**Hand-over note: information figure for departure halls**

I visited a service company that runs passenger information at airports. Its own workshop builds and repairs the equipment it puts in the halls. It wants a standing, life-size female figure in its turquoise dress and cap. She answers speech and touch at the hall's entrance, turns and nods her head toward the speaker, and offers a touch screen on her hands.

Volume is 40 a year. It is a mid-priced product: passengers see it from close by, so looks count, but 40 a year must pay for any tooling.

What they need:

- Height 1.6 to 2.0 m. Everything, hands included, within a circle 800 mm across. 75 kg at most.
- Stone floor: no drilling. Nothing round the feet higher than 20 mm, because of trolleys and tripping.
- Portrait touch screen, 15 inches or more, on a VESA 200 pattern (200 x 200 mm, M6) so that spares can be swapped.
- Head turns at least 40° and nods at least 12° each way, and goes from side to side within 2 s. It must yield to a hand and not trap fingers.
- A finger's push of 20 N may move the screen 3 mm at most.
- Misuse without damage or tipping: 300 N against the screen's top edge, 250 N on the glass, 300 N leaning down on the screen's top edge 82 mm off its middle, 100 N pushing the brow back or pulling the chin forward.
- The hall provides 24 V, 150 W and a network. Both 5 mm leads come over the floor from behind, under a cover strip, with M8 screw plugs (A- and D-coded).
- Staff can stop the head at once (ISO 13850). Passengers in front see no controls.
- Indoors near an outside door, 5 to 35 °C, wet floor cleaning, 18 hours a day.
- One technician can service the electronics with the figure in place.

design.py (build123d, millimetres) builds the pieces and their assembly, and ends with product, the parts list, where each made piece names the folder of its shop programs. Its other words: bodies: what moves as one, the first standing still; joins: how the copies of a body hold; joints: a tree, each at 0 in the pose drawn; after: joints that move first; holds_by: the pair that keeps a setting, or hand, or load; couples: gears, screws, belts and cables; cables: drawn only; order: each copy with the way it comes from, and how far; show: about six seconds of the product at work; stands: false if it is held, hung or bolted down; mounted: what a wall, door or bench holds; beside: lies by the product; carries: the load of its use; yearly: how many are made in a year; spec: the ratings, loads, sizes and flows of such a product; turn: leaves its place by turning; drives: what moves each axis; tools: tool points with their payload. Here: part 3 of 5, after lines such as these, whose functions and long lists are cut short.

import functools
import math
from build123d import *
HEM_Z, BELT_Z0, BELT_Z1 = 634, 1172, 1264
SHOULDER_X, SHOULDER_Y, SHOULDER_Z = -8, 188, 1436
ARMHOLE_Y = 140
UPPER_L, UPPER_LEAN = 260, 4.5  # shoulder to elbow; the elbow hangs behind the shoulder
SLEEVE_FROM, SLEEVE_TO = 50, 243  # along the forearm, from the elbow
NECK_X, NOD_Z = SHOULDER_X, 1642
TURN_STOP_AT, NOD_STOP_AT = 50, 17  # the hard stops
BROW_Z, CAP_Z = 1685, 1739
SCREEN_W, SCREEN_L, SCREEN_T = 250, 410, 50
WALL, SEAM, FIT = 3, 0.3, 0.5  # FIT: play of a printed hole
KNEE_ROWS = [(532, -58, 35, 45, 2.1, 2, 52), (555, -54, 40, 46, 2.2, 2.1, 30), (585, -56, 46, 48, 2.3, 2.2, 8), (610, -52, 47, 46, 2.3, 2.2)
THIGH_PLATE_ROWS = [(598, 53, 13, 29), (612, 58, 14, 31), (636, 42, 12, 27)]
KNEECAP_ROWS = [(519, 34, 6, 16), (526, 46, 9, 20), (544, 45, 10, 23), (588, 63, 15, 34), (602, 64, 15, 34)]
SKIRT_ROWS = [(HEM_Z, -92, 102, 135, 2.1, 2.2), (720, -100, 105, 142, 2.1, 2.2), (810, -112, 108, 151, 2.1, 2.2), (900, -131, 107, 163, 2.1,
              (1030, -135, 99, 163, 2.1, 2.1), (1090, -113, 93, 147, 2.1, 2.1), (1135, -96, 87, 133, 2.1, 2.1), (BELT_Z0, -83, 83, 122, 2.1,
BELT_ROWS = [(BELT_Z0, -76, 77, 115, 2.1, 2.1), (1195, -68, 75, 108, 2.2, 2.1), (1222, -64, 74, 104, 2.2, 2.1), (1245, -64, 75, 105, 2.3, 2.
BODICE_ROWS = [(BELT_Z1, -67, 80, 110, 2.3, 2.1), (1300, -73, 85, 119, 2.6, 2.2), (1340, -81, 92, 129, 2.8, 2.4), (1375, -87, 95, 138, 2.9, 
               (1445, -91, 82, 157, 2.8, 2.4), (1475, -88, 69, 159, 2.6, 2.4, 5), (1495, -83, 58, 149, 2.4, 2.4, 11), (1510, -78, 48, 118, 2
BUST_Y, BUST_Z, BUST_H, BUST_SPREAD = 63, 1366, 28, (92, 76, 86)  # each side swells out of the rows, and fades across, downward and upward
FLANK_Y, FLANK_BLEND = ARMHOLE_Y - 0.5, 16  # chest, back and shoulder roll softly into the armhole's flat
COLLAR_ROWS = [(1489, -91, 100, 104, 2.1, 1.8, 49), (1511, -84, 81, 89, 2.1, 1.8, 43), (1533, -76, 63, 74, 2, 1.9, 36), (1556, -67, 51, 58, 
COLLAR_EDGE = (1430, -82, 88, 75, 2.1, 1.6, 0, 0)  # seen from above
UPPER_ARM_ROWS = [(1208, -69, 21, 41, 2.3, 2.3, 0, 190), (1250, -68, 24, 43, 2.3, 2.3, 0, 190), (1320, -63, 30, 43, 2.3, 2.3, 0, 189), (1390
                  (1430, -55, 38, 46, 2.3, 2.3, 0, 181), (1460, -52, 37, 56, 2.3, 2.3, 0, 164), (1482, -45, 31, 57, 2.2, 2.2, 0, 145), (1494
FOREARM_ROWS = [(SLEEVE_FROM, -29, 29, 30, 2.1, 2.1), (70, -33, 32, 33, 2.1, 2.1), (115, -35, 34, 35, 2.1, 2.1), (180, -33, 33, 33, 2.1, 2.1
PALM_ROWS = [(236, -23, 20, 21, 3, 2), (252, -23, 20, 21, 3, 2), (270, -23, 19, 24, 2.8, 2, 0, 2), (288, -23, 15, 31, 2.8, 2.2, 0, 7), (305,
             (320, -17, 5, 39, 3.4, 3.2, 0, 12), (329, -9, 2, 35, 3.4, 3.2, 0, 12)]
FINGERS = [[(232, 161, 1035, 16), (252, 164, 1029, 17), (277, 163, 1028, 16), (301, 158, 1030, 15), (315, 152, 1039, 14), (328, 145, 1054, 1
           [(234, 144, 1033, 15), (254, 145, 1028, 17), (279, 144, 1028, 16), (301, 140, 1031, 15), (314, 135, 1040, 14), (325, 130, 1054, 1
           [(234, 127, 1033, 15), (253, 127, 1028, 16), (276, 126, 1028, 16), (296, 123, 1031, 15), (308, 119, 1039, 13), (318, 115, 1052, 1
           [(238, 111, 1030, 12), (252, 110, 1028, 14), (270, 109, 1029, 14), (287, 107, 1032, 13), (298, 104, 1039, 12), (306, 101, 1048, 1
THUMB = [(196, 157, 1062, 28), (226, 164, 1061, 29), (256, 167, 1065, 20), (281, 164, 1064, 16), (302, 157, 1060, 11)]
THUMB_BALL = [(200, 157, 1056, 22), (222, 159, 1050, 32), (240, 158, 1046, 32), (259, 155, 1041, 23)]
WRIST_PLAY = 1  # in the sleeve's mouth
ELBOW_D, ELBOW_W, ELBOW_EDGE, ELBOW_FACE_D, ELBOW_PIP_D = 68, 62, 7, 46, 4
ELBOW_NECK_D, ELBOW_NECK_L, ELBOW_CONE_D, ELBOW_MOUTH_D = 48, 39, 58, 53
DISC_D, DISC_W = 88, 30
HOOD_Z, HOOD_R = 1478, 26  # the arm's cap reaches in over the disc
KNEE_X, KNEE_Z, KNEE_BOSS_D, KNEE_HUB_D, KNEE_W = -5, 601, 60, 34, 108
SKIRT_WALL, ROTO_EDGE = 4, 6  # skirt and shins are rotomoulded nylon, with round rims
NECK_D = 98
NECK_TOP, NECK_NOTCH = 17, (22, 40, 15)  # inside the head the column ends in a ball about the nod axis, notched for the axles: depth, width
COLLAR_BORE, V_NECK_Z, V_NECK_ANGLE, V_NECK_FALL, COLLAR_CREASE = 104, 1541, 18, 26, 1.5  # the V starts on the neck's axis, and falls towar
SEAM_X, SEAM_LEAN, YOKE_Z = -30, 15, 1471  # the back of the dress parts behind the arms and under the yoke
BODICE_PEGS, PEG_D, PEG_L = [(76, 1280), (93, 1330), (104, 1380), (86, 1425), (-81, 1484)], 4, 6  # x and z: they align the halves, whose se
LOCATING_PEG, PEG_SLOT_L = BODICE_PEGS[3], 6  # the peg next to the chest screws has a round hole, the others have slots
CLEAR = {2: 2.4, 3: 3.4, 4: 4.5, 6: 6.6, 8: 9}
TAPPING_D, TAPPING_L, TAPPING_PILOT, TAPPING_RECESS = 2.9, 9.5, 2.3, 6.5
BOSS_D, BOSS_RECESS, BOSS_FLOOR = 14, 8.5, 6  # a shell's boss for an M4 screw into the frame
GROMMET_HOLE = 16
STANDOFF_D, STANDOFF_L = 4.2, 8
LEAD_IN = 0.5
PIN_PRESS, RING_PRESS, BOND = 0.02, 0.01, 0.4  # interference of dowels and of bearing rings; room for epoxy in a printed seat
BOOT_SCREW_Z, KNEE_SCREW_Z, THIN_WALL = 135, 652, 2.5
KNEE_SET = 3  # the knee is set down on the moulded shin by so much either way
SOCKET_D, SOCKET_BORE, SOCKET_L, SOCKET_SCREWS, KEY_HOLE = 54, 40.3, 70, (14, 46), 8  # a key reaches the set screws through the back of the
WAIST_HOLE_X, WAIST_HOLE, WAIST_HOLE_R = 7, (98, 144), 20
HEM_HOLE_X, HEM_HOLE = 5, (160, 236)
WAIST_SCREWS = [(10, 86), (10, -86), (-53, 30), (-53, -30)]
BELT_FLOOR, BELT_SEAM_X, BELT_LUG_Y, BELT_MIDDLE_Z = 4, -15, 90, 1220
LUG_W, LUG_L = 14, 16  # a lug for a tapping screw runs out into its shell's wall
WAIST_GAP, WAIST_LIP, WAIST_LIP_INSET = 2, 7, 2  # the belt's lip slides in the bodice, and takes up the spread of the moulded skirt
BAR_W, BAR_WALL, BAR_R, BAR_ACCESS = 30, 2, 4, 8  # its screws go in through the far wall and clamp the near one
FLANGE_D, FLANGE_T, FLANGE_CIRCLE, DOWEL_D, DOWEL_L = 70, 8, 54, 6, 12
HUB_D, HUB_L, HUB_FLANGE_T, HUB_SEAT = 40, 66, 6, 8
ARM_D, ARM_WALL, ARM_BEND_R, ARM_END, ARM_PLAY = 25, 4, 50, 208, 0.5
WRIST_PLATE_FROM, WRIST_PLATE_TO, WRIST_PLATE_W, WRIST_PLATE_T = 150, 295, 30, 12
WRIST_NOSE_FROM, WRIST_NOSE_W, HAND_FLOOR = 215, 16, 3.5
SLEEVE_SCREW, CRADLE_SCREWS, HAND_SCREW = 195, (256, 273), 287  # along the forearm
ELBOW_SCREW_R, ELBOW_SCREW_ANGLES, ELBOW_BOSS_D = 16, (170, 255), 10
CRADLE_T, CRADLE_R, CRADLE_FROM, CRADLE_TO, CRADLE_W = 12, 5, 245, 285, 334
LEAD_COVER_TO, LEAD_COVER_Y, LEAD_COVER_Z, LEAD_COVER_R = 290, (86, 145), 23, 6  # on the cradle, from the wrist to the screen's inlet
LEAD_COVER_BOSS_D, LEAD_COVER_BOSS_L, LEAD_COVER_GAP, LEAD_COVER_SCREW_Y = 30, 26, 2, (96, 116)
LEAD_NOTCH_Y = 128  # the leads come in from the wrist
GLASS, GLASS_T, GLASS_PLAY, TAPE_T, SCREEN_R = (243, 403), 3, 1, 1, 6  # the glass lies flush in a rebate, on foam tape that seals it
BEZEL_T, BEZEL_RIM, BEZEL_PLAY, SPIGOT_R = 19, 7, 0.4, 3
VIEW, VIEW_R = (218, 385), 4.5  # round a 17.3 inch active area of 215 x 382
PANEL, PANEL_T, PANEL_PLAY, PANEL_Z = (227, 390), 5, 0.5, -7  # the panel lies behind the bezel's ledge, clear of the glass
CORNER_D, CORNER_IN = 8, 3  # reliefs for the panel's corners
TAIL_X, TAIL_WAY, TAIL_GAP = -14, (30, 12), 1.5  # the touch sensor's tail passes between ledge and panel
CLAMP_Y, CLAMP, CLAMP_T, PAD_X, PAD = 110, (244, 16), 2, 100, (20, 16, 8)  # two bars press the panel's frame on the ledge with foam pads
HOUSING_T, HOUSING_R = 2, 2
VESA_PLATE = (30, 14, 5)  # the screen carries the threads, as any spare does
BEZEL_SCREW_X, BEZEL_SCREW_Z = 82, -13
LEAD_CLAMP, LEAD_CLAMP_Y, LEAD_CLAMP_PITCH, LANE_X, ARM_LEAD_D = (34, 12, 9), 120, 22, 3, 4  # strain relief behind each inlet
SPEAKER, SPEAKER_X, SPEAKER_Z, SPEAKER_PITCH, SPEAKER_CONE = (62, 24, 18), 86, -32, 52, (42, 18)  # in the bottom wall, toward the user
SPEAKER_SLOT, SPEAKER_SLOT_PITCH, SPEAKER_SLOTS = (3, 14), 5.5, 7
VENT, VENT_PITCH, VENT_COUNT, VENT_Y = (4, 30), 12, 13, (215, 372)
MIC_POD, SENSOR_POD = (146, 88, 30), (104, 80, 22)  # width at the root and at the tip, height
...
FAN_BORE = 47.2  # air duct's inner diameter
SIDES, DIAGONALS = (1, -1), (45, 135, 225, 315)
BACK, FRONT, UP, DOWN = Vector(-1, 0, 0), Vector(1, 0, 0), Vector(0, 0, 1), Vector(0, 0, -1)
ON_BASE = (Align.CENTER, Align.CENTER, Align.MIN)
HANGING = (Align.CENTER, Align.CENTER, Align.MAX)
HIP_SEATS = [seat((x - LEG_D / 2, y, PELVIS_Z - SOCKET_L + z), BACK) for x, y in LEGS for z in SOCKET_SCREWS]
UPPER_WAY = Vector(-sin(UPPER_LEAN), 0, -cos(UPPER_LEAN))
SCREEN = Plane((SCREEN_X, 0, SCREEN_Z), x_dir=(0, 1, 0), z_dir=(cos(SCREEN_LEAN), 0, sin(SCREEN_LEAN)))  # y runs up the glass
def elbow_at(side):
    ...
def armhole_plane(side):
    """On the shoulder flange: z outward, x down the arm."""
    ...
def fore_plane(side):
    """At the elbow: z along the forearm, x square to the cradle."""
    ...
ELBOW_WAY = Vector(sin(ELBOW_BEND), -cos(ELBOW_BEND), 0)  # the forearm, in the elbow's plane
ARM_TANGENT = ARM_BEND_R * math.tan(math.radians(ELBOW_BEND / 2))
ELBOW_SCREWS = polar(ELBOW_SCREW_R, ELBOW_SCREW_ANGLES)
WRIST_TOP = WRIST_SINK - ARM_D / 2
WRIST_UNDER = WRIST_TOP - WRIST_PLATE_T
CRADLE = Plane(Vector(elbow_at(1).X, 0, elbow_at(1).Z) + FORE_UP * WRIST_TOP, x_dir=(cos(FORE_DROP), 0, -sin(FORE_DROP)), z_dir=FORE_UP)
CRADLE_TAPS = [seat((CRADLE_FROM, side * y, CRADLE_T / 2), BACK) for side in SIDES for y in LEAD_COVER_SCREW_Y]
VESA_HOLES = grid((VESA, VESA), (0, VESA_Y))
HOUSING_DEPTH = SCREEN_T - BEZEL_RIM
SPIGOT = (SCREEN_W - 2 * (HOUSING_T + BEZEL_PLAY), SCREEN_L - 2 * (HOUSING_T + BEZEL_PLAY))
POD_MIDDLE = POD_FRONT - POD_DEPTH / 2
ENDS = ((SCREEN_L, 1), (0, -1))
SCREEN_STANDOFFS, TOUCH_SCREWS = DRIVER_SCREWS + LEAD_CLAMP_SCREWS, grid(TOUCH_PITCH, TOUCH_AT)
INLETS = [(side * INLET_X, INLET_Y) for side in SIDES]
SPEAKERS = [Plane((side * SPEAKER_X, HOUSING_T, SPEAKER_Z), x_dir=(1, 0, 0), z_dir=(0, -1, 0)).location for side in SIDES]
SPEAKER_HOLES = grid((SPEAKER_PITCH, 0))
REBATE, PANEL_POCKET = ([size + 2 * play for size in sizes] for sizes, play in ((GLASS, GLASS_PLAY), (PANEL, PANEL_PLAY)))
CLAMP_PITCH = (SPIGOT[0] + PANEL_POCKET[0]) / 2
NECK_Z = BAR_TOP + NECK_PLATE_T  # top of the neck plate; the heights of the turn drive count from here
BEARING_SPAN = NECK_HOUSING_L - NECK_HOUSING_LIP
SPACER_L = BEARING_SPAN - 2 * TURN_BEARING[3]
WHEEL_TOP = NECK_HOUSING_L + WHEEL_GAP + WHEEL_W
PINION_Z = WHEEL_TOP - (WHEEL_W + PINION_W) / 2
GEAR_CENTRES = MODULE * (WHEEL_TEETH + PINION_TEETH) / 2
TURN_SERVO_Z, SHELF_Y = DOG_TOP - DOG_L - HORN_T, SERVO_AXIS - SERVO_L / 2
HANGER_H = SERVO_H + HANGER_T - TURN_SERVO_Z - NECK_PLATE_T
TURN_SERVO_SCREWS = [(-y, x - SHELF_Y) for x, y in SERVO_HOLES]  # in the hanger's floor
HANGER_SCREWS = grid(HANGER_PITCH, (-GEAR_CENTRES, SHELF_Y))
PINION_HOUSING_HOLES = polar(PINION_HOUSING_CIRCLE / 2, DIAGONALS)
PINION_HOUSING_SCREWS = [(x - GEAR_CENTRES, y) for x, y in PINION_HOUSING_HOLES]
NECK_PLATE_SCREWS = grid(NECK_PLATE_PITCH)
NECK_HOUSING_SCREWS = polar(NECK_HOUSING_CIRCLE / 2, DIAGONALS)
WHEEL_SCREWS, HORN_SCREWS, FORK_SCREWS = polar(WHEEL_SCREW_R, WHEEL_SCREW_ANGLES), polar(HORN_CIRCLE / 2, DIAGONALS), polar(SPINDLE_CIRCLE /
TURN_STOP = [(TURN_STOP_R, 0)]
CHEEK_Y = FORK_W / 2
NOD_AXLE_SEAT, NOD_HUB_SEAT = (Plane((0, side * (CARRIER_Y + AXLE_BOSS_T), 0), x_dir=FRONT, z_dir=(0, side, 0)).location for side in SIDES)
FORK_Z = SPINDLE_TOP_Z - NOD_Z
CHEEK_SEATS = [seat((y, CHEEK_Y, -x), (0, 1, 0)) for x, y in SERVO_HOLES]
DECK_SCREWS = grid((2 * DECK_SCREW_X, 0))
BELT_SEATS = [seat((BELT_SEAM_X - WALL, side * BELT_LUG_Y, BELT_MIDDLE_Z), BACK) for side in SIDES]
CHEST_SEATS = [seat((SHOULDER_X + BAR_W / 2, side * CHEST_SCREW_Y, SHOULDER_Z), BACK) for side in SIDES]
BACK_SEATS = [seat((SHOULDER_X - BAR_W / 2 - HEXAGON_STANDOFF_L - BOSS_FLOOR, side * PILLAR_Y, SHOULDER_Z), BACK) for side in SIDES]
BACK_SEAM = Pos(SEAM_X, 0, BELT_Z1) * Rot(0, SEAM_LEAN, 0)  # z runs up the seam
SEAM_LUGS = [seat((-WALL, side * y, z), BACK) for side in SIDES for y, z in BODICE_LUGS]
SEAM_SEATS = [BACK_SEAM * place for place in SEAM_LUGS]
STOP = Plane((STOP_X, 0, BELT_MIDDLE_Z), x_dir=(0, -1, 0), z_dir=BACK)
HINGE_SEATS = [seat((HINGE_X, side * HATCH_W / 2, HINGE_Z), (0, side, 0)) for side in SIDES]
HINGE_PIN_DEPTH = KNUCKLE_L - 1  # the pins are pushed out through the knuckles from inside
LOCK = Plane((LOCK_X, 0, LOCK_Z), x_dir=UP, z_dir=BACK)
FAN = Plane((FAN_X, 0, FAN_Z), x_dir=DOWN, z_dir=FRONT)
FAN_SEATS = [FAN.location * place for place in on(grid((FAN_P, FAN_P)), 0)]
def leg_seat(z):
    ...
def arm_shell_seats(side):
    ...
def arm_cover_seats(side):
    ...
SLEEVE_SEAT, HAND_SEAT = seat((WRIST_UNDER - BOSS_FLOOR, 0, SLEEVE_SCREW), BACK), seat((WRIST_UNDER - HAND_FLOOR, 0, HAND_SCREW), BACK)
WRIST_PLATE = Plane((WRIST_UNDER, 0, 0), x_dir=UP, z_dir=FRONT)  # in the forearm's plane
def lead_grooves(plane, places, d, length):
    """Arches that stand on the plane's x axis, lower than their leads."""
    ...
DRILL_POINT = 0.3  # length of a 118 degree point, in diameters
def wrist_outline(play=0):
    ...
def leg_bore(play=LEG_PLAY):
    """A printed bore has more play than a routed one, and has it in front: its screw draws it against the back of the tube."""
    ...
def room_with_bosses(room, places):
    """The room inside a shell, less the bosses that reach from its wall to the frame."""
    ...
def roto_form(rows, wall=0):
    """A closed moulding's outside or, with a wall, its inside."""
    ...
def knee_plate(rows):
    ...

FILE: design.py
def make_knee():
    cheeks = [seat((KNEE_X, side * KNEE_W / 2, KNEE_Z), (0, side, 0)) for side in SIDES]
    screw = Plane(leg_seat(KNEE_SCREW_Z).position, x_dir=UP, z_dir=BACK)

    def slotted(d, below):
        with BuildSketch(screw.offset(-below)) as slot:
            SlotCenterToCenter(2 * KNEE_SET, d)
        extrude(slot.sketch, KNEE_BOSS_D, mode=Mode.SUBTRACT)

    with BuildPart() as room:
        add(body(KNEE_ROWS, THIN_WALL, -WALL, -WALL))
        slotted(BOSS_D, BOSS_FLOOR)
    with BuildPart() as knee:
        with Locations((KNEE_X, 0, KNEE_Z)):
            Cylinder(KNEE_BOSS_D / 2, KNEE_W, rotation=(90, 0, 0))
        fillet(knee.edges().filter_by(GeomType.CIRCLE), ELBOW_EDGE)
        drill(cheeks, KNEE_HUB_D, 2)
        with Locations(*[place * Pos(0, 0, -2) for place in cheeks]):
            Cone(KNEE_HUB_D / 3, KNEE_HUB_D / 4, 2, align=ON_BASE)
        add(body(KNEE_ROWS))
        add(knee_plate(THIGH_PLATE_ROWS))
        add(knee_plate(KNEECAP_ROWS))
        add(room.part, mode=Mode.SUBTRACT)
        leg_bore()
        slotted(CLEAR[4], BOSS_FLOOR + 1)
        slotted(BOSS_RECESS, 0)
    return knee.part


# ================================================================ dress
def waist_opening():
    with BuildSketch(mode=Mode.PRIVATE) as opening:
        with Locations((WAIST_HOLE_X, 0)):
            RectangleRounded(*WAIST_HOLE, WAIST_HOLE_R)
    return opening.sketch


def hem_opening():
    with BuildSketch(mode=Mode.PRIVATE) as opening:
        with Locations((HEM_HOLE_X, 0)):
            SlotOverall(HEM_HOLE[1], HEM_HOLE[0], rotation=90)
    return opening.sketch


def make_skirt():
    with BuildPart() as skirt:
        add(roto_form(SKIRT_ROWS))
        add(roto_form(SKIRT_ROWS, SKIRT_WALL), mode=Mode.SUBTRACT)
        for opening, z in ((hem_opening(), HEM_Z), (waist_opening(), BELT_Z0)):
            extrude(opening.moved(Pos(0, 0, z)), 2 * SKIRT_WALL, both=True, mode=Mode.SUBTRACT)
        drill(on(WAIST_SCREWS, BELT_Z0), CLEAR[4], 2 * SKIRT_WALL)
        drill(HIP_SEATS, KEY_HOLE, 0, 100)
    return skirt.part


def lugs(seats, at=Location()):
    """Taken out of a shell's room, they leave a block from each screw of a side seam out into the wall."""
    for x, y, z in (place.position for place in seats):
        add(block((x - 100, x + WALL + LUG_L), (y - math.copysign(LUG_W / 2, y), 2 * y), (z - LUG_W / 2, z + LUG_W / 2)).moved(at), mode=Mode.SUBTRACT)


@functools.cache
def belt_ring():
    with BuildPart() as room:
        add(body(BELT_ROWS, WALL, -BELT_FLOOR, 1))
        lugs(BELT_SEATS)
    with BuildPart() as ring:
        add(body(BELT_ROWS, above=-WAIST_GAP))
        add(room.part, mode=Mode.SUBTRACT)
    return ring.part


def belt_back(gap):
    return block((-150, BELT_SEAM_X), (-150, 150), (BELT_Z0 + BELT_FLOOR + SEAM + gap, BELT_Z1 + 10))

def make_belt():
    ring, (_, back, front, half, *fullness) = belt_ring(), BELT_ROWS[-1]
    outside, inside = (level(BELT_Z1 - WAIST_GAP, back + by, front - by, half - by, *fullness, 0, 0) for by in (WAIST_LIP_INSET, WAIST_LIP_INSET + WALL))
    with BuildPart() as belt:
        add(ring)
        extrude(Face(outside, [inside]), WAIST_LIP, dir=UP, both=True)
        add(belt_back(0), mode=Mode.SUBTRACT)
        extrude(waist_opening().moved(Pos(0, 0, BELT_Z0)), 2 * BELT_FLOOR, both=True, mode=Mode.SUBTRACT)
        drill(on(WAIST_SCREWS, BELT_Z0 + BELT_FLOOR), CLEAR[4], BELT_FLOOR)
        drill(BELT_SEATS, TAPPING_PILOT, TAPPING_L + 2)
    return belt.part


def make_belt_cover():
    ring = belt_ring()
    with BuildPart() as cover:
        add(ring)
        add(belt_back(SEAM), mode=Mode.INTERSECT)
        with Locations(STOP.location):
            Cylinder(STOP_PAD_D / 2, 2 * WALL, align=HANGING)
        drill([STOP.location * Pos(0, 0, -WALL)], STOP_PAD_D - 2 * WALL, 2 * WALL)
        drill([STOP.location], STOP_HOLE, WALL)
        drill(BELT_SEATS, CLEAR[3], WALL)
        drill(BELT_SEATS, TAPPING_RECESS, 0, 40)
    return cover.part


def hatch_outline(gap):
    """What the hatch takes out of the back. Its foot is round about the hinge, so that it swings clear."""
    half = HATCH_W / 2 + gap
    with BuildPart(mode=Mode.PRIVATE) as outline:
        add(block((-120, HINGE_X + 10), (-half, half), (HINGE_Z, HATCH_TOP + gap)))
        fillet(outline.edges().filter_by(Axis.X).group_by(Axis.Z)[-1], HATCH_R + gap)
        with BuildSketch(Plane.XZ):
            with Locations((HINGE_X, HINGE_Z)):
                Circle(HINGE_R + gap)
        extrude(amount=half, both=True)
    return outline.part


THROAT = on([(NECK_X, 0)], THROAT_Z)


@functools.cache
def torso(wall=0, below=0, above=0):
    """The bodice's rows with the bust and the armholes' flats or, with a wall, the room inside."""
    def fade(share):
        return max(1 - share**2, 0) ** 2

    def sculpt(point):
        x, y, z = point
        across, down, up = BUST_SPREAD
        swell = fade((z - BUST_Z) / (up if z > BUST_Z else down)) * sum(fade((y - side * BUST_Y) / across) for side in SIDES)
        facing = 1 - fade(max(x, 0) / BODICE_ROWS[0][2])
        near = max(FLANK_BLEND - abs(abs(y) - FLANK_Y + wall), 0)
        return Vector(x + BUST_H * swell * facing, math.copysign(min(abs(y), FLANK_Y - wall) - near**2 / (4 * FLANK_BLEND), y), z)

    return body(BODICE_ROWS, wall, below, above, sculpt=sculpt)


@functools.cache
def bodice_shell():
    with BuildPart() as room:
        add(torso(WALL, 1, -WALL))
        drill(THROAT, COLLAR_BORE + 2 * WALL, WALL, 60)
        drill(BACK_SEATS, BOSS_D, BOSS_FLOOR, 70)
        drill(CHEST_SEATS, BOSS_D, 120)
        for x, y, z in (place.position for place in CHEST_SEATS):  # a web stays each long boss
            add(block((x + BOSS_D, 120), (y - WALL / 2, y + WALL / 2), (z, CAP_Z)), mode=Mode.SUBTRACT)
        add(block((-120, HINGE_X + KNUCKLE_D / 2), (-ARMHOLE_Y, ARMHOLE_Y), (HINGE_Z - KNUCKLE_D / 2, HINGE_Z + KNUCKLE_D / 2)), mode=Mode.SUBTRACT)  # the hatch's opening leaves its ends as hinge lugs
        lugs(SEAM_LUGS, BACK_SEAM)
        drill(PEG_SEATS, BOSS_D, PEG_L + WALL, PEG_L + WALL)
    with BuildPart() as crease:
        add(block((0, 200), (-COLLAR_CREASE / 2, COLLAR_CREASE / 2), (SHOULDER_Z - 50, CAP_Z)))
        add(body(COLLAR_ROWS, COLLAR_CREASE, 1, 1), mode=Mode.SUBTRACT)
    with BuildPart() as collar:
        add(body(COLLAR_ROWS))
        add(crease.part, mode=Mode.SUBTRACT)
        extrude(Face(level(*COLLAR_EDGE)), 2 * COLLAR_BORE, dir=UP, mode=Mode.INTERSECT)
    with BuildPart() as shell:
        add(torso())
        add(collar.part)
        add(room.part, mode=Mode.SUBTRACT)
        drill(THROAT, COLLAR_BORE, 0, 100)
        drill(THROAT, NECK_FOOT_D + 3, 12)
        drill([armhole_plane(side).location for side in SIDES], FLANGE_D + 4 * FIT, FLANGE_T + 2, 1)
    return shell.part


def back_opening(gap):
    """What the rear bodice takes out of the dress: the back, up to the yoke."""
    with BuildPart(mode=Mode.PRIVATE) as opening:
        add(block((-200, 200), (-200, 200), (BELT_Z0, YOKE_Z + gap)))
        split(bisect_by=Plane(BACK_SEAM * Plane.YZ.location), keep=Keep.BOTTOM)
        add(block((SHOULDER_X, 200), (-200, 200), (SHOULDER_Z - BAR_W / 2, CAP_Z)), mode=Mode.SUBTRACT)
    return opening.part


PEG_SEATS = [seat((x, SEAM / 3, z), (0, -1, 0)) for x, z in BODICE_PEGS]
HALF_IN_BED, BACK_IN_BED = Rot(0, 6, 0), Rot(0, 45, 0)  # the bodice is too large for one print, so it parts on its centre line


def in_bed(piece, turn):
    """The pieces of the bodice are drawn leaning, as they fit the powder bed."""
    with BuildPart() as standing:
        with Locations(turn):
            add(piece)
    return standing.part


@functools.cache
def bodice_half():
    """Chest, flank, shoulder and collar of the left side in one; all its screws come from behind."""
    shell = bodice_shell()
    with BuildPart() as half:
        add(shell)
        add(back_opening(0), mode=Mode.SUBTRACT)
        with BuildSketch(Plane.YZ.offset(NECK_X)):
            with Locations((0, V_NECK_Z)):
                Polygon((0, 0), *polar(2 * COLLAR_BORE, (V_NECK_ANGLE, 180 - V_NECK_ANGLE)), align=None)
        extrude(amount=COLLAR_BORE, dir=(cos(V_NECK_FALL), 0, -sin(V_NECK_FALL)), mode=Mode.SUBTRACT)
        insert_holes(CHEST_SEATS, 4)
        drill(SEAM_SEATS, TAPPING_PILOT, TAPPING_L + 2)
        split(bisect_by=Plane(PEG_SEATS[0]), keep=Keep.BOTTOM)
    return half.part


def make_left_bodice():
    half = bodice_half()
    with BuildPart() as left:
        add(half)
        with Locations(*PEG_SEATS):
            Cone(PEG_D / 2, (PEG_D - LEAD_IN) / 2, PEG_L, align=ON_BASE)
    return in_bed(left.part, HALF_IN_BED)


def make_right_bodice():
    half, depth = mirrored(bodice_half()), PEG_L + 1
    with BuildPart() as right:
        add(half)
        for (x, z), place in zip(BODICE_PEGS, PEG_SEATS):
            if (x, z) == LOCATING_PEG:
                drill([place], PEG_D + FIT, 0, depth)
            else:  # each slot points at the locating peg, and takes up the halves' unequal shrinkage
                with BuildSketch(Plane(place.position, x_dir=(LOCATING_PEG[0] - x, 0, LOCATING_PEG[1] - z), z_dir=Plane(place).z_dir)) as slot:
                    SlotOverall(PEG_SLOT_L, PEG_D + FIT)
                extrude(slot.sketch, depth, mode=Mode.SUBTRACT)
    return in_bed(right.part, HALF_IN_BED)


def make_rear_bodice():
    """It comes off backward with its hatch, and the arms stay on."""
    shell, strike, lip = bodice_shell(), (LOCK_X + LOCK_DOOR + 0.1, LOCK_X + CAM_LOCK_L - SEAM), HATCH_TOP - STRIKE_LAP
    with BuildPart() as rear:
        add(shell)
        add(back_opening(-FIT), mode=Mode.INTERSECT)
        add(block((SHOULDER_X, 200), (-200, 200), (SHOULDER_Z - FLANGE_D / 2 - 2, CAP_Z)), mode=Mode.SUBTRACT)  # it passes under the shoulder flanges
        add(hatch_outline(HATCH_GAP), mode=Mode.SUBTRACT)
        with BuildSketch(Plane.XZ):  # door stop and strike, with a ramp for the cam
            Polygon((strike[0], lip), (strike[1] - STRIKE_RAMP / 2, lip), (strike[1], lip + STRIKE_RAMP), (strike[1], lip + 2 * STRIKE_LAP), (strike[0], lip + 2 * STRIKE_LAP), align=None)
        extrude(amount=STRIKE_W / 2, both=True)
        add(block((LOCK_X + 1.5, strike[0]), (-STRIKE_W / 2, STRIKE_W / 2), (HATCH_TOP + 1, HATCH_TOP + STRIKE_LAP)))
        drill(HINGE_SEATS, HINGE_PIN_D + FIT, 0, HINGE_PIN_L - HINGE_PIN_DEPTH + FIT)
        shell_screw_holes(BACK_SEATS)
        drill(SEAM_SEATS, CLEAR[3], WALL)
        drill(SEAM_SEATS, TAPPING_RECESS, 0, 100)
    return in_bed(rear.part, BACK_IN_BED)


def mirrored(piece):
    with BuildPart() as other:
        add(piece)
        mirror(about=Plane.XZ, mode=Mode.REPLACE)
    return other.part


def make_hatch():
    lock_pad = LOCK.location * Pos(0, 0, -LOCK_DOOR)
    with BuildPart() as room:
        add(torso(WALL, 1, -WALL))
        with BuildSketch(FAN):  # a short duct and four bosses under the fan
            Circle(FAN_BORE / 2 + WALL)
            Circle(FAN_BORE / 2, mode=Mode.SUBTRACT)
        extrude(amount=-30, mode=Mode.SUBTRACT)
        drill(FAN_SEATS, HATCH_BOSS_D, 30)
        for place in HINGE_SEATS:
            with Locations(place):
                Cylinder(KNUCKLE_D / 2, KNUCKLE_L, align=HANGING, mode=Mode.SUBTRACT)
            with Locations(Pos(-KNUCKLE_D, 0, 0) * place):
                Cylinder(KNUCKLE_D * 0.8, KNUCKLE_L, align=HANGING, mode=Mode.SUBTRACT)
    with BuildPart() as hatch:
        add(torso())
        add(hatch_outline(0), mode=Mode.INTERSECT)
        add(room.part, mode=Mode.SUBTRACT)
        add(block((LOCK_X + 1, LOCK_X + LOCK_DOOR), (-STRIKE_W / 2, STRIKE_W / 2), (LOCK_Z - 12, HATCH_TOP - 0.1)))
        drill([LOCK.location], CAM_LOCK_HEAD + 3, 0, WALL)
        with BuildSketch(Plane(lock_pad)):
            Circle((CAM_LOCK_D + FIT) / 2)
            Rectangle(2 * CAM_LOCK_D, CAM_LOCK_FLAT + FIT, mode=Mode.INTERSECT)
        extrude(amount=2 * LOCK_DOOR, mode=Mode.SUBTRACT)
        grille = [(0, 0), *(point for r, count in GRILLE_RINGS for point in polar(r, range(0, 360, 360 // count)))]
        drill([FAN.location * hole for hole in on(grille, 0)], GRILLE_HOLE, 30)
        drill(FAN_SEATS, TAPPING_PILOT, HATCH_PILOT_L)
        drill(HINGE_SEATS, HINGE_PIN_D + BOND, KNUCKLE_L + 1)
    return hatch.part


# ================================================================ arms
def make_shoulder_disc():
    with BuildPart() as disc:
        turned([(FLANGE_D - 1 + 2 * SEAM, 0), (DISC_D - 4, 0), (DISC_D, 2), (DISC_D, DISC_W), (DISC_D - 2 * WALL, DISC_W), (DISC_D - 2 * WALL, HUB_FLANGE_T + WALL), (FLANGE_D - 1 + 2 * SEAM, HUB_FLANGE_T)])
    return disc.part


ARM_SPLIT_Y = ARMHOLE_Y + DISC_W + 0.1
ARM_FOOT = Plane(elbow_at(1) - UPPER_WAY * (ELBOW_NECK_L + SEAM), x_dir=(0, 1, 0), z_dir=-UPPER_WAY)


def armpit(wall=0):
    """What the upper arm leaves free for the shoulder disc and the inner cover."""
    with BuildPart(mode=Mode.PRIVATE) as free:
        add(block((-100, 100), (100, ARM_SPLIT_Y + wall), (BELT_Z0, HOOD_Z + wall)))
        fillet(free.edges().filter_by(Axis.X).group_by(Axis.Z)[-1].sort_by(Axis.Y)[-1], HOOD_R + wall)
        add(block((-100, 100), (50, ARMHOLE_Y + SEAM + wall), (BELT_Z0, CAP_Z)))
        add(rod((SHOULDER_X, 100, SHOULDER_Z), (SHOULDER_X, ARM_SPLIT_Y + wall, SHOULDER_Z), DISC_D + 2 * (SEAM + wall)))
    return free.part


def upper_arm_room():
    return body(UPPER_ARM_ROWS[:-1], WALL, above=-WALL).split(ARM_FOOT.offset(WALL))


@functools.cache
def make_left_upper_arm():
    room = room_with_bosses(upper_arm_room().cut(armpit(WALL)), arm_shell_seats(1))
    with BuildPart() as shell:
        add(body(UPPER_ARM_ROWS))
        split(bisect_by=ARM_FOOT)
        add(armpit(), mode=Mode.SUBTRACT)
        add(room, mode=Mode.SUBTRACT)
        drill([armhole_plane(1).location], HUB_D + 4, 0, DISC_W + 2 * WALL)
        with BuildSketch(armhole_plane(1)):  # the shell comes on from outside, over the tube
            Rectangle(UPPER_L, ARM_D + 2 * ARM_PLAY, align=(Align.MIN, Align.CENTER))
        extrude(amount=SHOULDER_Y - ARMHOLE_Y - 4, mode=Mode.SUBTRACT)
        add(rod(elbow_at(1), elbow_at(1) - UPPER_WAY * (ELBOW_NECK_L + 2 * WALL), ARM_D + 4), mode=Mode.SUBTRACT)
        shell_screw_holes(arm_shell_seats(1))
    return shell.part


def make_right_upper_arm():
    return mirrored(make_left_upper_arm())


@functools.cache
def make_left_arm_cover():
    def disc_room(wall):
        return rod((SHOULDER_X, 100, SHOULDER_Z), (SHOULDER_X, 200, SHOULDER_Z), DISC_D + 2 * (SEAM + wall))

    room = room_with_bosses(upper_arm_room().cut(disc_room(WALL)), arm_cover_seats(1))
    with BuildPart() as cover:
        add(body(UPPER_ARM_ROWS))
        split(bisect_by=ARM_FOOT)
        add(block((-100, 100), (100, ARM_SPLIT_Y - SEAM), (BELT_Z0, SHOULDER_Z - DISC_D / 3)), mode=Mode.INTERSECT)
        add(disc_room(0), mode=Mode.SUBTRACT)
        add(room, mode=Mode.SUBTRACT)
        with Locations(*[place * Pos(0, 0, -BOSS_FLOOR) for place in arm_cover_seats(1)]):
            Cylinder(BOSS_D / 2 - 0.5, 2 * BOSS_FLOOR, align=ON_BASE)
        shell_screw_holes(arm_cover_seats(1))
    return cover.part


def make_right_arm_cover():
    return mirrored(make_left_arm_cover())


@functools.cache
def elbow_shell():
    def form(wall):
        with BuildPart(mode=Mode.PRIVATE) as solid:
            Cylinder(ELBOW_D / 2 - wall, ELBOW_W - 2 * wall - (wall > 0) * 2)
            fillet(solid.edges().filter_by(GeomType.CIRCLE), ELBOW_EDGE - wall)
            add(rod((0, 0, 0), (0, ELBOW_NECK_L - wall, 0), ELBOW_NECK_D - 2 * wall))
            add(rod((0, 0, 0), ELBOW_WAY * (SLEEVE_FROM - SEAM - wall), ELBOW_CONE_D - 3 * wall, ELBOW_MOUTH_D - 2 * wall))
        return solid.part

    faces = [seat((0, 0, side * ELBOW_W / 2), (0, 0, side)) for side in SIDES]
    with BuildPart() as room:
        add(form(WALL))
        drill(on(ELBOW_SCREWS, 0), ELBOW_BOSS_D, ELBOW_W, ELBOW_W)
    with BuildPart() as shell:
        add(form(0))
        add(room.part, mode=Mode.SUBTRACT)
        for way in (Vector(0, 1, 0), ELBOW_WAY):
            add(rod(way * ARM_TANGENT, way * 2 * SLEEVE_FROM, ARM_D + FIT), mode=Mode.SUBTRACT)
        drill(faces, ELBOW_FACE_D, 1)
        with Locations(*[place * Pos(0, 0, -1) for place in faces]):
            Cone(ELBOW_FACE_D / 2 - 1.5, ELBOW_FACE_D / 2 - 2.5, 1, align=ON_BASE)
        drill(faces, ELBOW_PIP_D + 2, 1)
        with Locations(*[place * Pos(0, 0, FIT - ELBOW_PIP_D / 2) for place in faces]):
            Sphere(ELBOW_PIP_D / 2)
    return shell.part


def make_elbow_lid():
    shell = elbow_shell()
    with BuildPart() as lid:
        add(shell)
        split(bisect_by=Plane.XY, keep=Keep.TOP)
        drill(on(ELBOW_SCREWS, WALL), CLEAR[3], WALL)
        drill(on(ELBOW_SCREWS, WALL), TAPPING_RECESS, 0, ELBOW_W)
    return lid.part


def make_elbow_cup():
    shell = elbow_shell()
    with BuildPart() as cup:
        add(shell)
        split(bisect_by=Plane.XY, keep=Keep.BOTTOM)
        drill(on(ELBOW_SCREWS, 0), TAPPING_PILOT, TAPPING_L)
    return cup.part


def make_forearm():
    """Along z from the elbow; it slides on over the wrist plate."""
    with BuildPart() as sleeve:
        add(body(FOREARM_ROWS))
        add(room_with_bosses(body(FOREARM_ROWS, WALL, -WALL, -WALL), [SLEEVE_SEAT]), mode=Mode.SUBTRACT)
        _, back, palm, half, *fullness = PALM_ROWS[0]
        extrude(Face(level(SLEEVE_TO, back - WRIST_PLAY, palm + WRIST_PLAY, half + WRIST_PLAY, *fullness, 0, 0)), 2 * WALL, dir=DOWN, mode=Mode.SUBTRACT)
        with BuildSketch(Plane.XY.offset(SLEEVE_FROM)):
            Circle(ARM_D / 2 + ARM_PLAY)
            with Locations((WRIST_UNDER - ARM_PLAY, 0)):
                Rectangle(WRIST_PLATE_T + 2 * ARM_PLAY, WRIST_PLATE_W + 2 * ARM_PLAY, align=(Align.MIN, Align.CENTER))
        extrude(amount=2 * WALL, mode=Mode.SUBTRACT)
        shell_screw_holes([SLEEVE_SEAT])
    return sleeve.part


@functools.cache
def make_left_hand():
    wrist, half, cradle_top = fore_plane(1), WRIST_PLATE_W / 2, WRIST_TOP + CRADLE_T
    with BuildPart() as hand:
        add(body(PALM_ROWS, at=wrist))
        for knuckles in (*FINGERS, THUMB_BALL, THUMB):
            add(finger(knuckles))
        add(block((-SCREEN_W / 2 - 2, SCREEN_W / 2 + 2), (-2, SCREEN_L), (-SCREEN_T - 2, 2)).moved(SCREEN.location), mode=Mode.SUBTRACT)
        extrude(wrist_outline(ARM_PLAY).moved(wrist.location * WRIST_PLATE.location * Pos(0, 0, -0.05)), WRIST_PLATE_T + 1, mode=Mode.SUBTRACT)  # pocket for the wrist plate
        for top, across, end in ((cradle_top + 1, (-half, 70), CRADLE_TO + 5),  # the cradle comes in from the side
                                 (cradle_top + 6, (-7, 7), CRADLE_SCREWS[1] + 7),  # its screws' heads
                                 (cradle_top + 9, (4, 70), CRADLE_SCREWS[0] + 4)):  # the leads
            add(block((WRIST_TOP - 1, top), across, (ARM_END, end)).moved(wrist.location), mode=Mode.SUBTRACT)
        add(block((CRADLE_FROM, CRADLE_TO + 1), (0, CRADLE_W / 2 - CRADLE_R), (-FIT, CRADLE_T + FIT)).moved(CRADLE.location), mode=Mode.SUBTRACT)
        countersink([wrist.location * HAND_SEAT], 4, HAND_FLOOR + 1)
    return hand.part


def make_right_hand():
    return mirrored(make_left_hand())


@functools.cache
def make_left_lead_cover():
    """In the cradle's plane. It roofs the leads from the wrist to the screen, so that no finger gets behind them."""
    screen, wrist = (CRADLE.location.inverse() * plane.location for plane in (SCREEN, fore_plane(1)))

    def form(wall):
        with BuildPart(mode=Mode.PRIVATE) as solid:
            add(block((CRADLE_FROM - WALL + wall, LEAD_COVER_TO), (LEAD_COVER_Y[0] + wall, LEAD_COVER_Y[1]), (0, LEAD_COVER_Z - wall)))
            fillet(solid.edges().filter_by(Axis.Y).group_by(Axis.Z)[-1].sort_by(Axis.X)[0], LEAD_COVER_R - wall)
            with Locations(screen * Pos(*INLETS[0], -SCREEN_T)):
                Cylinder(LEAD_COVER_BOSS_D / 2 - wall, LEAD_COVER_BOSS_L, align=HANGING)
        return solid.part

    with BuildPart() as cover:
        add(form(0))
        add(form(WALL), mode=Mode.SUBTRACT)
        add(block((CRADLE_FROM, LEAD_COVER_TO), LEAD_COVER_Y, (0, CRADLE_T + SEAM)), mode=Mode.SUBTRACT)
        add(block((CRADLE_FROM - WALL, CRADLE_FROM + LEAD_COVER_R), (LEAD_NOTCH_Y, LEAD_COVER_Y[1]), (CRADLE_T, LEAD_COVER_Z - WALL)), mode=Mode.SUBTRACT)
        split(bisect_by=Plane(screen).offset(-SCREEN_T - 2 * FIT), keep=Keep.BOTTOM)
        add(body(PALM_ROWS[:-1], -LEAD_COVER_GAP).moved(wrist), mode=Mode.SUBTRACT)
        drill(CRADLE_TAPS[:2], CLEAR[3], 0, WALL)
    return cover.part


def make_right_lead_cover():
    return mirrored(make_left_lead_cover())


# ================================================================ screen unit
def housing_back_holes():
    with BuildSketch(mode=Mode.PRIVATE) as holes:
        for points, d in ((VESA_HOLES, CLEAR[6]), (INLETS, GROMMET_HOLE), (SCREEN_STANDOFFS, STANDOFF_D)):
            with Locations(*points):
                Circle(d / 2)
        with Locations(*[(0, y) for y in VENT_Y]):
            with GridLocations(VENT_PITCH, 0, VENT_COUNT, 1):
                SlotOverall(VENT[1], VENT[0], rotation=90)
    return holes.sketch


HOUSING_BEND = HOUSING_R + HOUSING_T
HOUSING_END_W = SCREEN_W - 2 * HOUSING_T - SEAM
HOUSING_END_HOLES = [*((side * BEZEL_SCREW_X, BEZEL_SCREW_Z, CLEAR[3]) for side in SIDES), *((side * POD_SCREW_X, POD_MIDDLE, CLEAR[3]) for side in SIDES), (0, POD_CABLE_Z, POD_CABLE_HOLE)]

SPEAKER_SCREW_X = [side * SPEAKER_X + x for side in SIDES for x, _ in SPEAKER_HOLES]


def make_screen_housing():
    middle, walls = (0, SCREEN_L / 2, -SCREEN_T), (HOUSING_BEND - SCREEN_T, HOUSING_DEPTH - SCREEN_T)
    with BuildPart() as housing:
        folded_channel(Plane(middle, x_dir=(1, 0, 0), z_dir=(0, -1, 0)), SCREEN_W, HOUSING_DEPTH, SCREEN_L - 2 * HOUSING_BEND, HOUSING_T, HOUSING_R)
        folded_channel(Plane(middle, x_dir=(0, 1, 0), z_dir=(1, 0, 0)), SCREEN_L, HOUSING_DEPTH, SCREEN_W - 2 * HOUSING_BEND, HOUSING_T, HOUSING_R)
        for side in SIDES:  # the long sides lap over the ends and close the corners
            add(block((side * SCREEN_W / 2, side * (SCREEN_W / 2 - HOUSING_T)), (0, SCREEN_L), walls))
        for y, out in ENDS:
            add(block((-HOUSING_END_W / 2, HOUSING_END_W / 2), (y, y - out * HOUSING_T), walls))
            for x, z, d in HOUSING_END_HOLES:
                drill([seat((x, y, z), (0, out, 0))], d, HOUSING_T)
        drill([seat((x, 0, SPEAKER_Z), (0, -1, 0)) for x in SPEAKER_SCREW_X], CLEAR[3], HOUSING_T)
        with BuildSketch(*[Plane(place) for place in SPEAKERS]):
            with GridLocations(SPEAKER_SLOT_PITCH, 0, SPEAKER_SLOTS, 1):
                SlotOverall(SPEAKER_SLOT[1], SPEAKER_SLOT[0], rotation=90)
        extrude(amount=HOUSING_T, mode=Mode.SUBTRACT)
        extrude(housing_back_holes().moved(Pos(0, 0, -SCREEN_T)), HOUSING_T, mode=Mode.SUBTRACT)
    return housing.part


def make_vesa_plate():
    """Tapped M6 and bonded on the housing's floor, over a hole of the VESA pattern."""
    with BuildPart() as plate:
        Box(*VESA_PLATE, align=ON_BASE)
        drill(on([(0, 0)], VESA_PLATE[2]), 6, VESA_PLATE[2])
    return plate.part


BEZEL_TAPS = [seat((side * BEZEL_SCREW_X, out * SPIGOT[1] / 2, -BEZEL_SCREW_Z), (0, out, 0)) for side in SIDES for out in SIDES]
BEZEL_WALL = (SPIGOT[1] - PANEL_POCKET[1]) / 2
CLAMP_TAPS, CLAMP_TAP_DEPTH = on(grid((CLAMP_PITCH, 2 * CLAMP_Y)), BEZEL_T), 11
POCKET_CORNERS = grid([size - 2 * CORNER_IN for size in PANEL_POCKET])


def tail_way():
    with BuildSketch(mode=Mode.PRIVATE) as way:
        with Locations((-TAIL_X, VIEW[1] / 2)):
            RectangleRounded(*TAIL_WAY, VIEW_R)
    return way.sketch


def make_bezel():
    """Drawn face down."""
    with BuildPart() as bezel:
        with BuildSketch():
            RectangleRounded(SCREEN_W, SCREEN_L, SCREEN_R)
        extrude(amount=BEZEL_RIM)
        with BuildSketch():
            RectangleRounded(*SPIGOT, SPIGOT_R)
        extrude(amount=BEZEL_T)
        with BuildSketch():
            RectangleRounded(*REBATE, VIEW_R)
        extrude(amount=GLASS_T + TAPE_T, mode=Mode.SUBTRACT)
        with BuildSketch():
            RectangleRounded(*VIEW, VIEW_R)
        extrude(amount=BEZEL_T, mode=Mode.SUBTRACT)
        with BuildSketch(Plane.XY.offset(-PANEL_Z)):
            RectangleRounded(*PANEL_POCKET, VIEW_R)
            with Locations(*POCKET_CORNERS):
                Circle(CORNER_D / 2)
        extrude(amount=BEZEL_T, mode=Mode.SUBTRACT)
        extrude(tail_way().moved(Pos(0, 0, -PANEL_Z - TAIL_GAP)), BEZEL_T, mode=Mode.SUBTRACT)
        drill(BEZEL_TAPS, 3, BEZEL_WALL + 1)
        blind_holes(CLAMP_TAPS, 3, CLAMP_TAP_DEPTH, M3_CORE)
    return bezel.part


def make_glass_tape():
    with BuildPart() as tape:
        with BuildSketch():
            RectangleRounded(*GLASS, VIEW_R - GLASS_PLAY)
            RectangleRounded(*(size + 2 * GLASS_PLAY for size in VIEW), VIEW_R + GLASS_PLAY, mode=Mode.SUBTRACT)
        extrude(amount=TAPE_T)
    return tape.part


def make_panel_clamp():
    with BuildPart() as clamp:
        with BuildSketch():
            RectangleRounded(*CLAMP, SPIGOT_R)
            with Locations(*grid((CLAMP_PITCH, 0))):
                Circle(CLEAR[3] / 2, mode=Mode.SUBTRACT)
            with Locations(*TOUCH_SCREWS):
                Circle(STANDOFF_D / 2, mode=Mode.SUBTRACT)
        extrude(amount=CLAMP_T)
    return clamp.part


def make_lead_clamp():
    """It seats on two standoffs, and squeezes an arm's leads on the housing's floor."""
    holes = grid((LEAD_CLAMP_PITCH, 0))
    with BuildPart() as clamp:
        with BuildSketch():
            RectangleRounded(*LEAD_CLAMP[:2], SPIGOT_R)
        extrude(amount=LEAD_CLAMP[2])
        lead_grooves(Plane.XZ, (-LANE_X, LANE_X), ARM_LEAD_D, LEAD_CLAMP[1])
        drill(on(holes, LEAD_CLAMP[2]), CLEAR[3], LEAD_CLAMP[2])
        drill(on(holes, 0, down=True), STANDOFF_D + FIT, STANDOFF_L - HOUSING_T)
    return clamp.part

def pod(size):
    """A tapered box that stands on y = 0, open there, with two screw bosses."""
    root, tip, high = size
    bosses = [seat((side * POD_SCREW_X, 0, POD_MIDDLE), (0, -1, 0)) for side in SIDES]
    with BuildPart() as room:
        with BuildSketch(Plane.XY.offset(POD_FRONT - WALL)):
            Polygon((-root / 2 + 2 * WALL, 0), (root / 2 - 2 * WALL, 0), (tip / 2 - WALL / 2, high - WALL), (-tip / 2 + WALL / 2, high - WALL), align=None)
        extrude(amount=2 * WALL - POD_DEPTH, dir=UP)
        drill(bosses, 9, high)
    with BuildPart(mode=Mode.PRIVATE) as shell:
        with BuildSketch(Plane.XY.offset(POD_FRONT)) as face:
            Polygon((-root / 2, 0), (root / 2, 0), (tip / 2, high), (-tip / 2, high), align=None)
            fillet(face.vertices().group_by(Axis.Y)[-1], 10)
        extrude(amount=-POD_DEPTH, dir=UP)
        add(room.part, mode=Mode.SUBTRACT)
        drill(bosses, TAPPING_PILOT, TAPPING_L)
    return shell.part


def make_microphone_pod():
    shell = pod(MIC_POD)
    with BuildPart() as mic_pod:
        add(shell)
        drill(on(MIC_PORTS, POD_FRONT), MIC_PORT_D, WALL)
    return mic_pod.part


def make_sensor_pod():
    shell = pod(SENSOR_POD)
    with BuildPart() as sensor_pod:
        add(shell)
        drill(on([(0, SENSOR_Y)], POD_FRONT), SENSOR_D + FIT, WALL)
    return sensor_pod.part


# ================================================================ neck
def make_neck_plate():
    with BuildPart() as plate:
        with BuildSketch():
            RectangleRounded(*NECK_PLATE, NECK_PLATE_R)
            with Locations((-GEAR_CENTRES, SHELF_Y)):
                RectangleRounded(*SERVO_SHELF, NECK_PLATE_R)
            Circle(NECK_PLATE_BORE / 2, mode=Mode.SUBTRACT)
            with Locations((-GEAR_CENTRES, 0)):
                Circle(SHELF_HOLE / 2, mode=Mode.SUBTRACT)
        extrude(amount=NECK_PLATE_T)
        drill(on(NECK_PLATE_SCREWS, NECK_PLATE_T), 4, NECK_PLATE_T)
        drill(on(HANGER_SCREWS, NECK_PLATE_T), 3, NECK_PLATE_T)
        countersink(on(NECK_HOUSING_SCREWS + PINION_HOUSING_SCREWS, 0, down=True), 3, NECK_PLATE_T)
    return plate.part


def make_servo_hanger():
    """A hat of sheet. The dog centres the servo before the screws in the flanges are tightened."""
    half = [(HANGER_L / 2, HANGER_H - HANGER_T / 2), (HANGER_SPAN / 2, HANGER_H - HANGER_T / 2), (HANGER_SPAN / 2, HANGER_T / 2)]
    with BuildPart() as hanger:
        with BuildSketch(Plane.YZ):
            with BuildLine():
                FilletPolyline(*half, *[(-y, z) for y, z in half[::-1]], radius=HANGER_R + HANGER_T / 2)
            trace(line_width=HANGER_T)
        extrude(amount=HANGER_W / 2, both=True)
        drill(on(TURN_SERVO_SCREWS, HANGER_T) + on(grid(HANGER_PITCH), HANGER_H), CLEAR[3], HANGER_T)
    return hanger.part


def blind_holes(places, d, depth, core=None):
    """Drilled holes with their points; a tapped one runs on at its core size."""
    drill(places, d, depth - (core is not None) * d)
    drill(places, core or d, depth)
    with Locations(*[place * Pos(0, 0, -depth) for place in places]):
        Cone(0, (core or d) / 2, DRILL_POINT * (core or d), align=HANGING, mode=Mode.SUBTRACT)


BEARING_SEAT_D, JOURNAL_D = TURN_BEARING[2] - RING_PRESS, TURN_BEARING[0] + RING_PRESS
NECK_HOUSING_INSIDE = [(TURN_BEARING[2] + 1, 0), (BEARING_SEAT_D, LEAD_IN), (BEARING_SEAT_D, BEARING_SPAN), (NECK_HOUSING_MOUTH, BEARING_SPAN), (NECK_HOUSING_MOUTH, NECK_HOUSING_L)]
NECK_HOUSING_OUTSIDE = [(NECK_HOUSING_D - 1, 0), (NECK_HOUSING_D, LEAD_IN), (NECK_HOUSING_D, NECK_HOUSING_L)]
TAPPED_DEPTH, M3_CORE, STOP_PIN_DEPTH = 12, 2.5, 9


def make_neck_housing():
    with BuildPart() as housing:
        turned([*NECK_HOUSING_OUTSIDE, *NECK_HOUSING_INSIDE[::-1]])  # seat 37 M7
        blind_holes(on(NECK_HOUSING_SCREWS, 0, down=True), 3, TAPPED_DEPTH, M3_CORE)
        blind_holes(on(TURN_STOP, NECK_HOUSING_L), STOP_PIN_D - PIN_PRESS, STOP_PIN_DEPTH)
    return housing.part


def make_outer_spacer():
    return make_ring(*OUTER_SPACER, SPACER_L)


def make_inner_spacer():
    """It backs the upper inner ring while the spindle is pressed in."""
    return make_ring(*INNER_SPACER, SPACER_L)


SPINDLE_L = SPINDLE_TOP_Z - NECK_Z
SPINDLE_LOWER = [(TURN_BEARING[0] - 1, -SPINDLE_END), (JOURNAL_D, LEAD_IN - SPINDLE_END), (JOURNAL_D, BEARING_SPAN), (SPINDLE_PILOT, BEARING_SPAN), (SPINDLE_PILOT, WHEEL_TOP), (SPINDLE_FLANGE_D, WHEEL_TOP)]
SPINDLE_UPPER = [(SPINDLE_FLANGE_D, WHEEL_TOP + SPINDLE_FLANGE_T), (SPINDLE_D, WHEEL_TOP + SPINDLE_FLANGE_T), (SPINDLE_D, SPINDLE_L - LEAD_IN), (SPINDLE_D - 1, SPINDLE_L)]


def make_neck_spindle():
    with BuildPart() as spindle:
        turned([(SPINDLE_BORE, -SPINDLE_END), *SPINDLE_LOWER, *SPINDLE_UPPER, (SPINDLE_BORE, SPINDLE_L)])  # journals 25 k6
        with BuildSketch(Plane.XY.offset(-CIRCLIP_SLOT)):
            Circle(SPINDLE_D / 2)
            Circle(CIRCLIP_GROOVE / 2, mode=Mode.SUBTRACT)
        extrude(amount=CIRCLIP_SLOT, mode=Mode.SUBTRACT)
        drill(on(WHEEL_SCREWS, WHEEL_TOP + SPINDLE_FLANGE_T), CLEAR[3], SPINDLE_FLANGE_T)
        blind_holes(on(FORK_SCREWS, SPINDLE_L), 3, TAPPED_DEPTH, M3_CORE)
    return spindle.part


def gear_outline(teeth):
    """Involute teeth, 20 degrees, the first on the x axis."""
    pitch, base = MODULE * teeth / 2, MODULE * teeth / 2 * cos(20)
    root, tip = pitch - 1.25 * MODULE, pitch + MODULE

    def involute(r):
        angle = math.acos(min(base / r, 1))
        return math.degrees(math.tan(angle) - angle)

    def flank(middle, hand):
        half = math.degrees((math.pi * MODULE - 2 * BACKLASH) / 4 / pitch) + involute(pitch)
        return [polar(r, [middle + hand * (half - involute(r))])[0] for r in (root + (tip - root) * k / 4 for k in range(5))]

    edges, step = [], 360 / teeth
    for k in range(teeth):
        rising, falling = flank(k * step, -1), flank(k * step, 1)
        edges += [Edge.make_spline([Vector(p) for p in rising]), Edge.make_three_point_arc(rising[-1], polar(tip, [k * step])[0], falling[-1]),
                  Edge.make_spline([Vector(p) for p in falling]), Edge.make_three_point_arc(falling[0], polar(root, [(k + 0.5) * step])[0], flank((k + 1) * step, -1)[0])]
    return Face(Wire(edges))


def stop_slot():
    """Its ends meet the stop pin just past the controller's limits; the teeth beside it never mesh."""
    half = TURN_STOP_AT - math.degrees((STOP_SLOT_W - STOP_PIN_D) / 2 / TURN_STOP_R)
    with BuildSketch(mode=Mode.PRIVATE) as slot:
        SlotArc(Edge.make_three_point_arc(*polar(TURN_STOP_R, (-half, 0, half))), STOP_SLOT_W)
    return slot.sketch


def make_turn_wheel():
    with BuildPart() as wheel:
        extrude(gear_outline(WHEEL_TEETH), WHEEL_W, dir=UP)
        drill(on([(0, 0)], WHEEL_W), WHEEL_BORE, WHEEL_W)
        drill(on(WHEEL_SCREWS, WHEEL_W), 3, WHEEL_W)
        extrude(stop_slot(), WHEEL_W, dir=UP, mode=Mode.SUBTRACT)
    return wheel.part


PINION_SEAT_D, PINION_JOURNAL_D, PINION_PHASE = PINION_BEARING[2] - RING_PRESS, PINION_BEARING[0] - AXLE_PLAY, 180 / PINION_TEETH
PINION_SEAT = [(PINION_BEARING[2] + 1, 0), (PINION_SEAT_D, LEAD_IN), (PINION_SEAT_D, PINION_BEARING[3]), (PINION_HOUSING_BORE, PINION_BEARING[3])]
PINION_UPPER_SEAT = [(d, NECK_HOUSING_L - z) for d, z in PINION_SEAT]
PINION_SPACER_L = NECK_HOUSING_L - 2 * PINION_BEARING[3]
PINION_SHAFT = [(PINION_END_D - 1, PINION_END_Z[1]), (PINION_END_D, PINION_END_Z[1] + LEAD_IN), (PINION_END_D, PINION_END_Z[0] - 1), (PINION_JOURNAL_D, PINION_END_Z[0]),
                (PINION_JOURNAL_D, NECK_HOUSING_L), (PINION_SPACER[1], NECK_HOUSING_L), (PINION_SPACER[1], PINION_Z)]
CROSS_PIN_SEAT = seat((PINION_END_D / 2, 0, CROSS_PIN_Z), FRONT)
DOG_BORE = HORN_BOSS + 0.1


def make_pinion_housing():
    with BuildPart() as housing:
        turned([(PINION_HOUSING_D, 0), (PINION_HOUSING_D, NECK_HOUSING_L), *PINION_UPPER_SEAT, *PINION_SEAT[::-1]])  # seats 16 M7
        blind_holes(on(PINION_HOUSING_HOLES, 0, down=True), 3, TAPPED_DEPTH, M3_CORE)
    return housing.part


def make_pinion_spacer():
    """It keeps the inner rings apart, between the pinion's shoulder and its clip."""
    return make_ring(*PINION_SPACER, PINION_SPACER_L)


def make_turn_pinion():
    """One with its shaft, whose two bearings take the tooth force: 76 N rated, 228 N at stall."""
    with BuildPart() as pinion:
        extrude(gear_outline(PINION_TEETH).moved(Pos(0, 0, PINION_Z)), PINION_W, dir=UP)
        turned([(0, PINION_END_Z[1]), *PINION_SHAFT, (0, PINION_Z)])  # journals 8 g6
        with BuildSketch(Plane.XY.offset(-CLIP_SLOT)):
            Circle(CLIP[1] / 2)
            Circle(CLIP[0] / 2, mode=Mode.SUBTRACT)
        extrude(amount=CLIP_SLOT, mode=Mode.SUBTRACT)
        drill([CROSS_PIN_SEAT], CROSS_PIN_D - PIN_PRESS, PINION_END_D + 1, 1)  # reamed
    return pinion.part


def dog_slot():
    with BuildSketch(mode=Mode.PRIVATE) as slot:
        SlotCenterToCenter(DOG_D, DOG_SLOT[0])
    return slot.sketch


def make_drive_dog():
    with BuildPart() as dog:
        turned([(DOG_BORE, 0), (DOG_D, 0), (DOG_D, DOG_L), (DOG_BORE, DOG_L)])
        extrude(dog_slot().moved(Pos(0, 0, DOG_L)), -DOG_SLOT[1], mode=Mode.SUBTRACT)
        drill(on(HORN_SCREWS, DOG_L), CLEAR[2], DOG_L)
    return dog.part


def make_neck_sleeve():
    """A plain column. Its deck is centred by the spindle and screwed up against the fork."""
    step, foot, deck, (notch_depth, notch_w, flare) = THROAT_Z + FELT_GAP + FELT_T, THROAT_Z - WALL - 1, SPINDLE_TOP_Z, NECK_NOTCH

    def form(wall):
        r, foot_r = NECK_D / 2 - wall, NECK_FOOT_D / 2 - wall
        with BuildPart(mode=Mode.PRIVATE) as solid:
            with BuildSketch(Plane.XZ):
                with BuildLine():
                    Polyline((0, NOD_Z + r), (0, foot), (foot_r, foot), (foot_r, step + wall), (r, step + wall), (r, NOD_Z))
                    CenterArc((0, NOD_Z), r, 0, 90)
                make_face()
            revolve(axis=Axis.Z)
        return solid.part

    with BuildPart() as room:
        add(form(WALL))
        drill(on([(0, 0)], deck), NECK_D, DECK_T)
        drill(on([(0, 0)], deck), DECK_HUB_D, DECK_HUB_L)
    with BuildPart() as sleeve:
        add(form(0))
        add(room.part, mode=Mode.SUBTRACT)
        split(bisect_by=Plane.XY.offset(NOD_Z + NECK_TOP), keep=Keep.BOTTOM)
        with BuildSketch(Plane.XZ):
            flank = [(notch_w / 2, NOD_Z - notch_depth), (notch_w / 2 + NECK_D * sin(flare), NOD_Z - notch_depth + NECK_D * cos(flare))]
            Polygon(*flank, *[(-x, z) for x, z in flank[::-1]], align=None)
        extrude(amount=NECK_D, both=True, mode=Mode.SUBTRACT)
        with Locations(*on([(0, 0)], deck - DECK_HUB_L, down=True)):
            CounterSinkHole((SPINDLE_D + FIT) / 2, SPINDLE_D / 2 + 1, DECK_HUB_L + 1, 90)
        insert_holes(on(DECK_SCREWS, deck), 3)
    return sleeve.part


def make_felt_ring():
    with BuildPart() as ring:
        with BuildSketch():
            Circle(FELT_D / 2)
            Circle(NECK_FOOT_D / 2 + 0.2, mode=Mode.SUBTRACT)
        extrude(amount=FELT_T)
    return ring.part


NOD_BEARING_SEAT, HUB_BEARING_SEAT = (seat((0, side * CHEEK_Y, 0), (0, side, 0)) for side in SIDES)


CROWN = [(CROWN_TOP_L / 2, FORK_CROWN), *((x, (NOD_SHELF_Z - x * sin(NOD_STOP_AT)) / cos(NOD_STOP_AT)) for x in (FORK_L / 2 - CROWN_LAND, FORK_L / 2))]
CHEEK_TOPS = {1: [(FORK_TOP_L / 2, FORK_TOP), (FORK_L / 2, FORK_CROWN)], -1: CROWN}  # the front half of each cheek's top edge


def make_nod_fork():
    """A folded U. A flanged bearing, pressed into each cheek, carries the head and locates it one way; the servo stands between them."""
    with BuildPart() as fork:
        folded_channel(Plane((0, 0, FORK_Z), x_dir=(0, 1, 0), z_dir=FRONT), FORK_W, -FORK_Z, FORK_L, FORK_T, FORK_R)
        for side, top in CHEEK_TOPS.items():
            edge = [*top, (FORK_L / 2, 0)]
            with BuildSketch(Plane.XZ.offset(side * (FORK_T / 2 - CHEEK_Y))):
                Polygon(*edge[::-1], *[(-x, z) for x, z in edge], align=None)
            extrude(amount=FORK_T / 2, both=True)
        drill(on([(0, 0)], FORK_Z + FORK_T), FORK_BORE, FORK_T)
        drill(on(FORK_SCREWS + DECK_SCREWS, FORK_Z + FORK_T), CLEAR[3], FORK_T)
        drill(CHEEK_SEATS, CHEEK_HOLE, FORK_T)
        for place, bearing in ((NOD_BEARING_SEAT, NOD_BEARING), (HUB_BEARING_SEAT, HUB_BEARING)):
            drill([place], bearing[2] - RING_PRESS, FORK_T)  # seats 16 and 24 M7, reamed in line after folding
    return fork.part


# ================================================================ head
AXLE_HOLES = polar(AXLE_SCREW_R, DIAGONALS)
AXLE_SEATS = on(AXLE_HOLES, AXLE_FLANGE_T)
AXLE_INSERTS = [flange * place for flange in (NOD_AXLE_SEAT, NOD_HUB_SEAT) for place in on(AXLE_HOLES, 0)]
